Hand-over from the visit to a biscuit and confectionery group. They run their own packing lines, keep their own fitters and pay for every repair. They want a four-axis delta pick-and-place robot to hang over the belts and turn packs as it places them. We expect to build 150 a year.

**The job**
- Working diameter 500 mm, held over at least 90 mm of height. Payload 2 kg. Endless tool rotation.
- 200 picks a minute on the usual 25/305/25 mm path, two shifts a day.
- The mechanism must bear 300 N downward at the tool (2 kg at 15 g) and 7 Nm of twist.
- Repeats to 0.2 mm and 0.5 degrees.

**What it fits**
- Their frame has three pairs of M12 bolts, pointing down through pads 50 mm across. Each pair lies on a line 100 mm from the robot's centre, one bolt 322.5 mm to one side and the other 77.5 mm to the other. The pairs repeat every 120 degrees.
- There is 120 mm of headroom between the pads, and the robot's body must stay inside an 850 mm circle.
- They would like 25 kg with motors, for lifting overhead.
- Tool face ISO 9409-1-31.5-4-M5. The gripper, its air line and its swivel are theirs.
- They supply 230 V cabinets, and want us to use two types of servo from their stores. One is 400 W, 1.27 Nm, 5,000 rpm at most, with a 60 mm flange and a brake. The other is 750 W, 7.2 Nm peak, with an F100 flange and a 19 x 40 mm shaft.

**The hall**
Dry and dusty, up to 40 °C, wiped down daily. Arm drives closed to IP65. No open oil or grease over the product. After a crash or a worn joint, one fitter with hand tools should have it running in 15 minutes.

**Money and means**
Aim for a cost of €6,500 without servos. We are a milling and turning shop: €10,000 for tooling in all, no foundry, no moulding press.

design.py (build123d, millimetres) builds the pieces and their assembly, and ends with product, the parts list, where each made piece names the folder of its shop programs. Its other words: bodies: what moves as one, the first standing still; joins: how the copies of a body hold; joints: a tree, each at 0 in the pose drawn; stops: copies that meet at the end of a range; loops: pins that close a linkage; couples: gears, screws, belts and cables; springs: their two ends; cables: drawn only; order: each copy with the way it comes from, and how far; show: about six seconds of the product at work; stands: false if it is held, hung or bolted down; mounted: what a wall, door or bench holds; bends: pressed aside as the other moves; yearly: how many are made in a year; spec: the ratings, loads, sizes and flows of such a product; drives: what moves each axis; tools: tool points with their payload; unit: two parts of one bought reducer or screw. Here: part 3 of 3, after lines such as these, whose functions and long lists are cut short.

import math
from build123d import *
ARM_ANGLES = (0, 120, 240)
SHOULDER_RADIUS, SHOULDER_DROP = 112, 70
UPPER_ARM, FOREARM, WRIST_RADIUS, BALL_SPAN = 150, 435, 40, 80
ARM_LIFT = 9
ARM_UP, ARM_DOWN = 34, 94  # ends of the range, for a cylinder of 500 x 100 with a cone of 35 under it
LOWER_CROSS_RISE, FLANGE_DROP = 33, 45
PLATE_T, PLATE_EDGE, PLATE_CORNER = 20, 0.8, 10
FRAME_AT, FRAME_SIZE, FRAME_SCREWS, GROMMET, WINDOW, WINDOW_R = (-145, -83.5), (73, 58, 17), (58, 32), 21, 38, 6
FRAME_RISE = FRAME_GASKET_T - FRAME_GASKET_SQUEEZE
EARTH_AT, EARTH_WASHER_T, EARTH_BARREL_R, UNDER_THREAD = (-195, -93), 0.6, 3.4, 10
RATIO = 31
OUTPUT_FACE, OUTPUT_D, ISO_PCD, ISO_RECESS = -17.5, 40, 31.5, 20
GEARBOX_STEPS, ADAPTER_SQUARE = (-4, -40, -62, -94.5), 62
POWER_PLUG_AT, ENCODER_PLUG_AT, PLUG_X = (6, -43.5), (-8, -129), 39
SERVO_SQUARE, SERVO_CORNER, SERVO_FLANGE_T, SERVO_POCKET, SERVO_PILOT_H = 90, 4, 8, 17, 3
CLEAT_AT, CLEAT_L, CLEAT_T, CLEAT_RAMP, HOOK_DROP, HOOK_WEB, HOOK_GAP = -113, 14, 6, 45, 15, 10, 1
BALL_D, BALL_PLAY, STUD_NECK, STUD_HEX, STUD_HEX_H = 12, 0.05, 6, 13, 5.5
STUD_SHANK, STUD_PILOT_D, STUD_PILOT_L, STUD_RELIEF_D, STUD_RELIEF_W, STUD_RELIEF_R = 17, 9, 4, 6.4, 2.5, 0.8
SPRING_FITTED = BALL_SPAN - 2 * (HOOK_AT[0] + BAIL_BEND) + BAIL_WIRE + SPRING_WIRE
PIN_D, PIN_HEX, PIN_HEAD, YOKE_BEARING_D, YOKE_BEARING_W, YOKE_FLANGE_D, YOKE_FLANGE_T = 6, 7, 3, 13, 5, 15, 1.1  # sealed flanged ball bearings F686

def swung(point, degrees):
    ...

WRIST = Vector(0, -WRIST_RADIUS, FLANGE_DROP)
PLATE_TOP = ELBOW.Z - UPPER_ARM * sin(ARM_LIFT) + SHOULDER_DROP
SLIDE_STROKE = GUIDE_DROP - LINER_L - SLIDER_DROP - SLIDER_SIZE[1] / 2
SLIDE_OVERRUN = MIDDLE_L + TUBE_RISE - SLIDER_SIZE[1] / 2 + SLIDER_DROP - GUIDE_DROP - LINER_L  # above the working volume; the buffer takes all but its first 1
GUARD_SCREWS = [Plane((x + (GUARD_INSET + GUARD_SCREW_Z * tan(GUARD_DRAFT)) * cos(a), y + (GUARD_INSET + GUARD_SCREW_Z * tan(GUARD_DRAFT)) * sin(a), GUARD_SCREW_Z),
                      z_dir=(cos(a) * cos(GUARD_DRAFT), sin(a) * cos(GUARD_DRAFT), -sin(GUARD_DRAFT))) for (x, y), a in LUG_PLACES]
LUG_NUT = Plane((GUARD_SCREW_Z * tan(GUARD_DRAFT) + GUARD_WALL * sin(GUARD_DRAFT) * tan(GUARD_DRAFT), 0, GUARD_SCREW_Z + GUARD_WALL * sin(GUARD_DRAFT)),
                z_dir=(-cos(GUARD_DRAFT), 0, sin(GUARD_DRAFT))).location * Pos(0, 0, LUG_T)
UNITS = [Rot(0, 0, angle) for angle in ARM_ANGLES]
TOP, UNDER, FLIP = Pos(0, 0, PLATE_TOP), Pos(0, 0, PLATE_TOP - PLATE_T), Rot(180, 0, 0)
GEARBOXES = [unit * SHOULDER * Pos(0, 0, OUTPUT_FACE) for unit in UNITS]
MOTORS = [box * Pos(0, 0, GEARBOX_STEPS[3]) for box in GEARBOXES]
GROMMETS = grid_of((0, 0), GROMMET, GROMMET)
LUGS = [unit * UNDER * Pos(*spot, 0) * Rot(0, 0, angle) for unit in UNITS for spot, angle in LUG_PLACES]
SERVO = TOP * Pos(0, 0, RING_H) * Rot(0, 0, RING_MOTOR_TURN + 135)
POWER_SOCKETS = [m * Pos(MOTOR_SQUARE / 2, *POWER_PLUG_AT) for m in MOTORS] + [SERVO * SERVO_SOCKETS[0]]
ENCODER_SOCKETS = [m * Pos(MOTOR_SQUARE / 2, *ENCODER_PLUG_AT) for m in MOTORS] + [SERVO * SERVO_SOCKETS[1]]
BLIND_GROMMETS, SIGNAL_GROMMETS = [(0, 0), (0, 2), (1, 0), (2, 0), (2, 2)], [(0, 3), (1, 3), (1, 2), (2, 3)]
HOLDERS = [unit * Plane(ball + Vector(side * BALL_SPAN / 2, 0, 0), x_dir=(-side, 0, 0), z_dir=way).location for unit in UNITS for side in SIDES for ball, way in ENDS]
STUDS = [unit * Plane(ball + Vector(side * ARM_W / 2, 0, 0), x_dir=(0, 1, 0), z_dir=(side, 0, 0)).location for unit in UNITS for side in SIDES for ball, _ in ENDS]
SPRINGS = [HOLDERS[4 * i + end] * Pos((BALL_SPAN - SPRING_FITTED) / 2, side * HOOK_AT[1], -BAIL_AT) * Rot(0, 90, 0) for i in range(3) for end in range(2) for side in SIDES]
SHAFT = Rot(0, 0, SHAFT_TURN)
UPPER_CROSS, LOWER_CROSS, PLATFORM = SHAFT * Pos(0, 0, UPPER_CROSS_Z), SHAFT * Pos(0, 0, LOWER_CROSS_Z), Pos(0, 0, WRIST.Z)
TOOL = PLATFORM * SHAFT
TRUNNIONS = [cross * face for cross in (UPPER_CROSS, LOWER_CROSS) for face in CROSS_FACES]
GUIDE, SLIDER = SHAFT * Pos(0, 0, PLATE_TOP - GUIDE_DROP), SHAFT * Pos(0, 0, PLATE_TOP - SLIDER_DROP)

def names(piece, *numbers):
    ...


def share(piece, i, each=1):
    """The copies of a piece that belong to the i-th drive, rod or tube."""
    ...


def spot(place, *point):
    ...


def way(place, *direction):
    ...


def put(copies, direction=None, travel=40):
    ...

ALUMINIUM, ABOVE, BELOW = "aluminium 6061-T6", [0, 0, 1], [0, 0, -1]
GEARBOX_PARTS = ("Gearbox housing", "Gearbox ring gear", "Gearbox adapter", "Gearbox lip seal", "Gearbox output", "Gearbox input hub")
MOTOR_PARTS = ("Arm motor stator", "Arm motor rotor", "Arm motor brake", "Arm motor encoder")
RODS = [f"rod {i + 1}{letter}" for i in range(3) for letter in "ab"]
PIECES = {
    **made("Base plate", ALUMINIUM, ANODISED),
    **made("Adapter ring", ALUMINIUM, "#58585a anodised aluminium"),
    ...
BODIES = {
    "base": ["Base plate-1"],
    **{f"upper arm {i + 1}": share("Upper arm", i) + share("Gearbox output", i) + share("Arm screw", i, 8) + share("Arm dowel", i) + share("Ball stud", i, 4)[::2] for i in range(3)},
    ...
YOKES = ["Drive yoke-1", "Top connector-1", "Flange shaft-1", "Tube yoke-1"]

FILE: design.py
# Tightening, Nm: arm screws (12.9) 8, gearbox screws (12.9) 3.3, clamp screws (12.9) 7, flange screw (A4-80) 8, cross pins 2.5, other M5 4, bearing cap screws 0.4, guard and frame screws by hand.
# Ball studs 15, and again after running in: with 9 kN their seats stay shut to 24 Nm, three times what a rod at 310 N asks.
# Studs, cross pins and the screws of all moving links are set with medium threadlocker; the guard screws have a nylon patch, which spares the polycarbonate.
JOINS = [
    *[[f"Bracket dowel-{k + 1}", "Base plate-1", "press"] for k in range(6)],
    *[[f"Arm stop-{k + 1}", f"Drive bracket-{k // 2 + 1}", "press"] for k in range(6)],
    *[[f"{seal}-{k}", seat, "glue"] for k in range(1, 4) for seal, seat in (("Guard seal", "Base plate-1"), ("Guard end seal", f"Drive bracket-{k}"), ("Frame gasket", "Base plate-1"))],
    *[[f"{piece}-{k}", f"{seat}-{k}", how] for k in range(1, 4) for piece, seat, how in (("Guard cleat", "Guard", "glue"), ("Gap pad", "Heat bridge", "glue"))],
    *[[f"Lug nut-{k}", f"Guard lug-{k}", "press"] for k in range(1, 7)],  # self-clinching
    *[[f"Gearbox input hub-{k}", f"Arm motor rotor-{k}", "clamp"] for k in range(1, 4)],
    *[[f"Power plug-{k}", f"Arm motor stator-{k}", "press"] for k in range(1, 4)],
    *[[f"Encoder plug-{k}", f"Arm motor encoder-{k}", "press"] for k in range(1, 4)],
    ["Power plug-4", "Rotation motor case-1", "press"], ["Encoder plug-4", "Rotation motor case-1", "press"],
    *[[f"Ball cup-{k + 1}", f"Cup holder-{k + 1}", "snap"] for k in range(12)],
    *[[f"Forearm tube-{k // 2 + 1}", f"Cup holder-{k + 1}", "glue"] for k in range(12)],
    *[[f"Spring bracket-{k + 1}", f"Cup holder-{k + 1}", "linked"] for k in range(12)],  # it lies in an open groove, where the springs hold it
    *[[f"Yoke bearing outer ring-{k + 1}", YOKES[k // 2], "press"] for k in range(8)],
    *[[f"{plug}-{k}", f"Outer tube-{k}", "glue"] for k in (1, 2) for plug in ("End plug", "Clamp plug")],
    ["Slider plug-1", "Middle tube-1", "glue"], ["Tube yoke-1", "Middle tube-1", "glue"], ["Yoke pin-1", "Tube yoke-1", "press"],
    ["Clamp cap-1", "Rotation motor rotor-1", "clamp"],
    *[[f"Flange bearing inner ring-{k}", "Flange shaft-1", "press"] for k in (1, 2)],
]

SHOULDERS = [f"shoulder {i + 1}" for i in range(3)]
MID_HEIGHT = ARM_LIFT + 30
# Each cup opens square to its rod, toward the other one; the springs keep it on its ball
BALL_AXIS = (1, 0, 0)
JOINTS = [
    *[{"name": SHOULDERS[i], "type": "hinge", "on": "base", "moves": f"upper arm {i + 1}", "at": spot(GEARBOXES[i], 0, 0, -20), "axis": way(UNITS[i], 1, 0, 0),
       "range": [ARM_LIFT - ARM_UP, ARM_LIFT + ARM_DOWN], "after": {other: MID_HEIGHT for other in SHOULDERS if other != SHOULDERS[i]}} for i in range(3)],
    *[{"name": f"motor {i + 1}", "type": "hinge", "on": "base", "moves": f"rotor {i + 1}", "at": spot(MOTORS[i], 0, 0, -5), "axis": way(UNITS[i], 1, 0, 0)} for i in range(3)],
    {"name": "rotation", "type": "hinge", "on": "base", "moves": "drive yoke", "at": spot(SERVO, 0, 0, SERVO_FLANGE_T / 2), "axis": ABOVE},
    *[{"name": f"elbow {rod[4:]}", "type": "ball", "on": f"upper arm {k // 2 + 1}", "moves": rod, "at": spot(HOLDERS[2 * k]), "axis": way(HOLDERS[2 * k], *BALL_AXIS)} for k, rod in enumerate(RODS)],
    {"name": "wrist", "type": "ball", "on": RODS[1], "moves": "platform", "at": spot(HOLDERS[3]), "axis": way(HOLDERS[3], *BALL_AXIS)},
    {"name": "flange", "type": "hinge", "on": "platform", "moves": "tool", "at": spot(PLATFORM), "axis": ABOVE},
    {"name": "upper cross", "type": "hinge", "on": "drive yoke", "moves": "upper cross", "at": spot(UPPER_CROSS), "axis": way(SHAFT, 1, 0, 0), "range": [-42, 42]},
    {"name": "connector", "type": "hinge", "on": "upper cross", "moves": "outer slide", "at": spot(UPPER_CROSS), "axis": way(SHAFT, 0, 1, 0), "range": [-42, 42]},
    {"name": "slide", "type": "slide", "on": "outer slide", "moves": "inner slide", "at": spot(GUIDE), "axis": BELOW, "range": [-SLIDE_OVERRUN, SLIDE_STROKE]},
    {"name": "lower cross", "type": "hinge", "on": "inner slide", "moves": "lower cross", "at": spot(LOWER_CROSS), "axis": way(SHAFT, 0, 1, 0), "range": [-42, 42]},
]
LOOPS = [
    *[{"type": "ball", "between": [rod, "platform"], "at": spot(HOLDERS[2 * k + 1]), "axis": way(HOLDERS[2 * k + 1], *BALL_AXIS)} for k, rod in enumerate(RODS) if k != 1],
    # One hinge on two pins
    *[{"between": ["lower cross", "tool"], "at": spot(pin, 0, 0, YOKE_BEARING_W / 2), "axis": way(SHAFT, 1, 0, 0)} for pin in TRUNNIONS[4:6]],
]


def drive_steps(i):
    unit, n = UNITS[i], i + 1
    rear, inward, outward = way(unit, -1, 0, 0), way(unit, 0, 1, 0), way(unit, 0, -1, 0)
    steps = []
    for k in (2 * i, 2 * i + 1):
        steps += [{"group": f"lug {k + 1}", "steps": [put(f"Guard lug-{k + 1}"), put(f"Lug nut-{k + 1}", way(LUGS[k] * LUG_NUT, 0, 0, 1))]},
                  put(f"@lug {k + 1}", BELOW), put(f"Lug screw-{k + 1}", BELOW)]
    grommets = {place: f"{piece}-{k}" for piece, places in (("Blind grommet", BLIND_GROMMETS), ("Signal grommet", SIGNAL_GROMMETS)) for k, place in enumerate(places, 1)}
    return steps + [
        put(f"Guard hook-{n}", BELOW), put(f"Lug screw-{n + 6}", BELOW), put(f"Heat bridge-{n}", BELOW), put(share("Bridge screw", i, 2), BELOW), put(f"Gap pad-{n}", BELOW),
        {"group": f"drive {n}", "steps": [
            put(f"Drive bracket-{n}"), put(share("Arm stop", i, 2), way(unit, 1, 0, 0)),
            put([f"{part}-{n}" for part in GEARBOX_PARTS] + share("Gearbox output bearing", i, 2), rear, 100), put(share("Gearbox screw", i, 8), rear, 100),
            put(f"Motor seal-{n}", rear), put([f"{part}-{n}" for part in MOTOR_PARTS], rear), put(share("Motor screw", i, 4), rear, 160),
            put(f"Hub screw-{n}", BELOW, 60), put(f"Access plug-{n}", BELOW), put([f"Power plug-{n}", f"Encoder plug-{n}"], inward)]},
        put(share("Bracket dowel", i, 2), BELOW), put(f"@drive {n}", BELOW, 140), put(share("Bracket screw", i, 6), ABOVE),
        {"group": f"arm {n}", "steps": [put(f"Upper arm-{n}"), put(f"Ball stud-{4 * i + 1}", rear), put(f"Ball stud-{4 * i + 3}", way(unit, 1, 0, 0))]},
        put(f"Arm dowel-{n}", way(unit, 1, 0, 0), 20), put(f"@arm {n}", way(unit, 1, 0, 0), 20), put(share("Arm screw", i, 8), way(unit, 1, 0, 0), 25),
        {"group": f"cable entry {n}", "steps": [
            put(f"Cable frame-{n}"),
            *[put(copy, outward) for copy in (f"Power grommet-{n}", grommets[i, 3], grommets[i, 0], grommets[i, 2], f"Cable frame cover-{n}")],
            put(share("Frame tie screw", i, 2), outward, 50)]},
        put(f"Frame gasket-{n}", ABOVE), put(f"@cable entry {n}", ABOVE), put(share("Frame screw", i, 4), ABOVE)]


def guard_steps(i):
    steps = [put(f"Guard end seal-{i + 1}", BELOW, 140), put(f"Guard seal-{i + 1}", BELOW, 140),
             {"group": f"guard {i + 1}", "steps": [put(f"Guard-{i + 1}"), put(f"Guard cleat-{i + 1}", ABOVE)]},
             {"put": [f"@guard {i + 1}"], "path": [way(UNITS[i], -CLEAT_L - 1, 0, 0), [0, 0, -160]]}]
    for k, screw in enumerate(GUARD_SCREWS, 2 * i + 1):
        steps += [put(f"{piece}-{k}", way(UNITS[i] * screw.location, 0, 0, 1), 20) for piece in ("Guard washer", "Guard screw")]
    return steps


def bearing_steps(yoke):
    return [put([f"Yoke bearing {ring} ring-{k + 1}" for ring in ("outer", "inner")], way(TRUNNIONS[k], 0, 0, 1), 20) for k in (2 * yoke, 2 * yoke + 1)]


def pin_steps(yoke):
    return [put(f"Cross pin-{k + 1}", way(TRUNNIONS[k], 0, 0, 1), 20) for k in (2 * yoke, 2 * yoke + 1)]


def rod_steps(k):
    steps = [put(f"Forearm tube-{k + 1}")]
    for end in (2 * k, 2 * k + 1):
        holder = HOLDERS[end]
        steps += [put(f"Cup holder-{end + 1}", way(holder, 0, 0, 1)), put(f"Ball cup-{end + 1}", way(holder, 1, 0, 0)),
                  {"put": [f"Spring bracket-{end + 1}"], "path": [way(holder, -1.9, 0, 0), way(holder, 0, 0, 70)]}]
    return steps


def forearm_steps(i):
    first, second = 2 * i, 2 * i + 1
    springs = [put(f"Spring-{k + 1}", way(UNITS[i], 1, 0, 0)) for k in range(4 * i, 4 * i + 4)]
    return [{"group": RODS[first], "steps": rod_steps(first) + springs}, {"group": RODS[second], "steps": rod_steps(second)},
            *[{"put": [f"@{RODS[k]}"], "path": [way(HOLDERS[2 * k], -BALL_D / 2 - 1, 0, 0), way(UNITS[i], 0, -80, -40)]} for k in (first, second)]]


FRONT, BACK = way(SHAFT, 0, -1, 0), way(SHAFT, 0, 1, 0)
ORDER = [
    put("Base plate-1"), put("Adapter ring-1", ABOVE), put(share("Ring screw", 0, 4), BELOW, 60),
    put("Serrated washer-1", BELOW), put("Earth terminal-1", BELOW), put("Earth screw-1", BELOW),
    *[step for i in range(3) for step in drive_steps(i)],
    *[step for i in range(3) for step in guard_steps(i)],
    {"group": "platform", "steps": [
        put("Platform-1"), put(["Flange bearing outer ring-1", "Flange bearing inner ring-1"], ABOVE), put(["Outer spacer-1", "Inner spacer-1"], ABOVE),
        put(["Flange bearing outer ring-2", "Flange bearing inner ring-2"], ABOVE), put("Bearing cap-1", ABOVE), put(share("Bearing cap screw", 0, 3), ABOVE),
        put("Flange shaft-1", ABOVE, 60), *bearing_steps(2),
        put("Key-1", way(SHAFT, 0, 0, -1)), put("Tool flange-1", BELOW), put("Flange cap-1", BELOW), put("Flange screw-1", BELOW),
        *[put(f"Ball stud-{k + 1}", way(STUDS[k], 0, 0, 1), STUD_SHANK + 1) for k in range(1, 12, 2)]]},
    *[{"group": f"outer tube {k}", "steps": [put(f"Outer tube-{k}"), put(f"End plug-{k}", ABOVE), put(f"Clamp plug-{k}", BELOW)]} for k in (1, 2)],
    {"group": "middle tube", "steps": [
        put("Middle tube-1"), put("Slider plug-1", ABOVE), put("Tube yoke-1", BELOW), put("Yoke pin-1", FRONT), *bearing_steps(3),
        put("Slide bearing-2", ABOVE, 280), put("Slide bearing-1", ABOVE, 280)]},
    {"group": "slider half 1", "steps": [put("Slider clamp-1"), put(names("Slider pad", 1, 2), BACK)]},
    {"group": "slider half 2", "steps": [put("Sprung clamp-1"), put(names("Pad ring", 1, 2), FRONT), put(names("Slider pad", 3, 4), FRONT)]},
    {"group": "slide", "steps": [
        put("Top connector-1"), *bearing_steps(1), put("Buffer-1", BELOW), put("@outer tube 1", BELOW), put("@outer tube 2", BELOW), put(names("Connector screw", 1, 2), ABOVE, 50),
        put("@middle tube", FRONT), put("Guide clamp-1", FRONT), put("@slider half 1", FRONT), put("Guide clamp-2", BACK), put("@slider half 2", BACK),
        put(share("Slide washer", 0, 4), FRONT), put(share("Slide bolt", 0, 4), FRONT, 50), put(share("Slide nut", 0, 4), BACK),
        put("Cross-1", ABOVE), *pin_steps(1), put("Cross-2", BELOW), *pin_steps(3)]},
    # Motor, yoke and slide are joined on the bench, and go in and out through the ring as one
    {"group": "drive yoke", "steps": [put("Drive yoke-1"), *bearing_steps(0)]},
    {"group": "rotation drive", "steps": [
        put(["Rotation motor case-1", "Rotation motor rotor-1"]), put("Motor key-1", FRONT), put("@drive yoke", BELOW), put("Clamp cap-1", BACK, 20), put(names("Clamp screw", 1, 2), BACK, 22),
        put("@slide", BELOW), *pin_steps(0)]},
    put("@rotation drive", ABOVE, 450), put(share("Rotation motor screw", 0, 4), ABOVE, 100), put(["Power plug-4", "Encoder plug-4"], way(SERVO, 1, 0, 0)),
    put("@platform", BELOW), *pin_steps(2),
    *[step for i in range(3) for step in forearm_steps(i)],
]


def cable(diameter, finish, unit, *points):
    return {"d": diameter, "finish": finish, "through": [["base", spot(unit * TOP, *at), way(unit, *heading)] for at, heading in points]}


def rising(k):
    return [((FRAME_AT[0] + GROMMETS[k][0], FRAME_AT[1] + GROMMETS[k][1], z), ABOVE) for z in (-10, FRAME_RISE + FRAME_SIZE[2])]


MOTOR_X, PLUG_Y = OUTPUT_FACE + GEARBOX_STEPS[3], PLUG_X - SHOULDER_RADIUS
ENCODER_Z, EARTH_Z = ENCODER_PLUG_AT[0] - SHOULDER_DROP, -PLATE_T - EARTH_WASHER_T - EARTH_BARREL_R
# The buyer's cabinet holds the controller, four servo drives, the braking resistor and the safety relay. Every lead ends in a keyed plug on its motor.
#   230 V AC mains behind a 16 A breaker: servo drives 1 to 3 (2.8 A rated, limited to 4.2 A for the gearbox's 55 Nm) -> power lead 4 x 0.75 + 2 x 0.5 -> arm motors 1 to 3
#                                         servo drive 4 (4 A rated, limited to 11.7 A for 7 Nm, and to 600 rpm) -> power lead 4 x 1 -> plug on the rotation motor
#   24 V DC behind a 2 A fuse: brake outputs of drives 1 to 3 (0.3 A each to lift, then half the voltage to hold) -> the pair in each power lead -> arm motor brakes
#   5 V DC, 0.2 A from each drive: shielded encoder lead -> its encoder, which also reports the winding's temperature; the drive trips on it
#   Protective earth: a core of each power lead -> its motor; 10 mm2 through the second cable frame -> ring terminal on a serrated washer under the base plate
#   The two-channel stop button and the door switch make a category 1 stop: all four drives brake along the path (the tool from 600 rpm in 0.1 s), and after 0.3 s
#   the safety relay cuts their torque and the brake supply. Without power, a relay shorts the rotation motor's windings. The cell's door stays locked until all stand still.
CABLES = [
    *[cable(8, "light grey rubber", unit, ((MOTOR_X + POWER_PLUG_AT[1], PLUG_Y, POWER_PLUG_AT[0] + 11 - SHOULDER_DROP), ABOVE), *rising(1)) for unit in UNITS],
    *[cable(6, "light grey rubber", unit, ((MOTOR_X + ENCODER_PLUG_AT[1] + 9, PLUG_Y, ENCODER_Z), (1, 0, 0)), ((FRAME_AT[0] + GROMMETS[3][0] - 20, PLUG_Y, ENCODER_Z), (1, 0, 0)),
            ((FRAME_AT[0] + GROMMETS[3][0], PLUG_Y, ENCODER_Z + 20), ABOVE), *rising(3)) for unit in UNITS],
    *[{"d": d, "finish": "black rubber", "through": [["base", spot(socket, x, 0, 0), way(socket, 1, 0, 0)] for x in (17, 40)]} for d, socket in ((8, POWER_SOCKETS[3]), (6, ENCODER_SOCKETS[3]))],
    cable(6, "#9ab52e rubber", UNITS[1], ((EARTH_AT[0] + 16, EARTH_AT[1], EARTH_Z), (1, 0, 0)), ((FRAME_AT[0] + GROMMETS[2][0] - 19, FRAME_AT[1] + GROMMETS[2][1], EARTH_Z), (1, 0, 0)),
          ((FRAME_AT[0] + GROMMETS[2][0], FRAME_AT[1] + GROMMETS[2][1], EARTH_Z + 19), ABOVE), rising(2)[1]),
]


def arm_angles(x, y, drop):
    """The shoulders' values that bring the tool to x, y and this far below where it stands."""
    values = {}
    for name, angle in zip(SHOULDERS, ARM_ANGLES):
        across, along = swung((x, y), -angle)
        out, down = WRIST_RADIUS - along - SHOULDER_RADIUS, PLATE_TOP - SHOULDER_DROP - WRIST.Z + drop
        reach = math.hypot(out, down)
        fold = math.acos((UPPER_ARM ** 2 + reach ** 2 - FOREARM ** 2 + across ** 2) / (2 * UPPER_ARM * reach))
        values[name] = round(math.degrees(math.atan2(down, out) - fold) + ARM_LIFT, 1)
    return values


STROKE = 305  # the standard pick-and-place path
PICK, PLACE = swung((STROKE / 2, 0), 225), swung((STROKE / 2, 0), 45)

CYCLE = [(PICK, 30, 0, 0.9), (PICK, 110, 0, 0.5), (PICK, 30, 0, 0.5), ((0, 0), 20, 90, 0.6), (PLACE, 30, 180, 0.6), (PLACE, 110, 180, 0.5), (PLACE, 30, 180, 0.5),
         ((0, 0), 135, 360, 1.0), ((0, 0), 0, 360, 0.9)]

product = {
    "name": "Four-axis delta pick-and-place robot, 500 mm",
    "yearly": 150,
    "pieces": PIECES,
    "bodies": BODIES,
    "joins": JOINS,
    "joints": JOINTS,
    "loops": LOOPS,
    "bends": [["Buffer-1", "Slider plug-1"], ["Buffer-1", "Middle tube-1"]],
    # The controller stays inside these; the slide's lower one catches the platform if the rods pop off
    "stops": [*[{"joint": f"shoulder {n}", "at": at, "between": [f"Upper arm-{n}", f"Arm stop-{2 * n - upper}"]}
                for n in (1, 2, 3) for at, upper in ((ARM_LIFT - ARM_UP, 1), (ARM_LIFT + ARM_DOWN, 0))],
              {"joint": "slide", "at": -SLIDE_OVERRUN, "between": ["Tube yoke-1", "Slide bearing-2"]},
              {"joint": "slide", "at": SLIDE_STROKE, "between": ["Slider clamp-1", "Slide bearing-1"]}],
    "couples": [{"follows": f"motor {n}", "drive": f"shoulder {n}", "ratio": RATIO, "between": [f"Gearbox input hub-{n}", f"Gearbox output-{n}"], "unit": True} for n in (1, 2, 3)],
    # Shoulders: 1.27 Nm x 31 x 0.94 rated, the gearbox's limit as peak, 5000 rpm / 31. The top rate and the top payload don't hold together:
    # on a blended 25/305/25 path, 200 picks a minute are for up to 1 kg (26 Nm rms, 48 peak, 815 degrees a second), and 2 kg go at 150 a minute (18 rms, 34 peak)
    "drives": [*[{"joint": f"shoulder {n}", "by": [f"Arm motor stator-{n}", f"Arm motor rotor-{n}"], "rated": 37, "peak": 55, "speed": 960, "brake": True} for n in (1, 2, 3)],
               {"joint": "rotation", "by": ["Rotation motor case-1", "Rotation motor rotor-1"], "rated": 2.4, "peak": 7, "speed": 3600, "brake": False}],
    "tools": [{"on": "Tool flange-1", "at": spot(TOOL, 0, 0, -FLANGE_DROP), "payload_kg": 2}],
    "springs": [{"copy": f"Spring-{k + 1}", "from": [RODS[k // 4 * 2], spot(place)], "to": [RODS[k // 4 * 2 + 1], spot(place, 0, 0, SPRING_FITTED)]} for k, place in enumerate(SPRINGS)],
    "cables": CABLES,
    "order": ORDER,
    "show": [{"move": {**arm_angles(*at, drop), "rotation": turn}, "seconds": seconds} for at, drop, turn, seconds in CYCLE],
    "stands": False,
    "mounted": ["Base plate-1"],
    "spec": {"grams": 25000, "volts": 230, "mates": [["Tool flange-1", "PCD 31.5"], ["Adapter ring-1", "PCD 100"]],
             "loads": [{"joint": "rotation", "newton_metres": 7}, {"on": "Tool flange-1", "newtons": 300, "way": BELOW}]},  # 2 kg at 15 g: what the mechanism must bear, not a duty of the drives
}
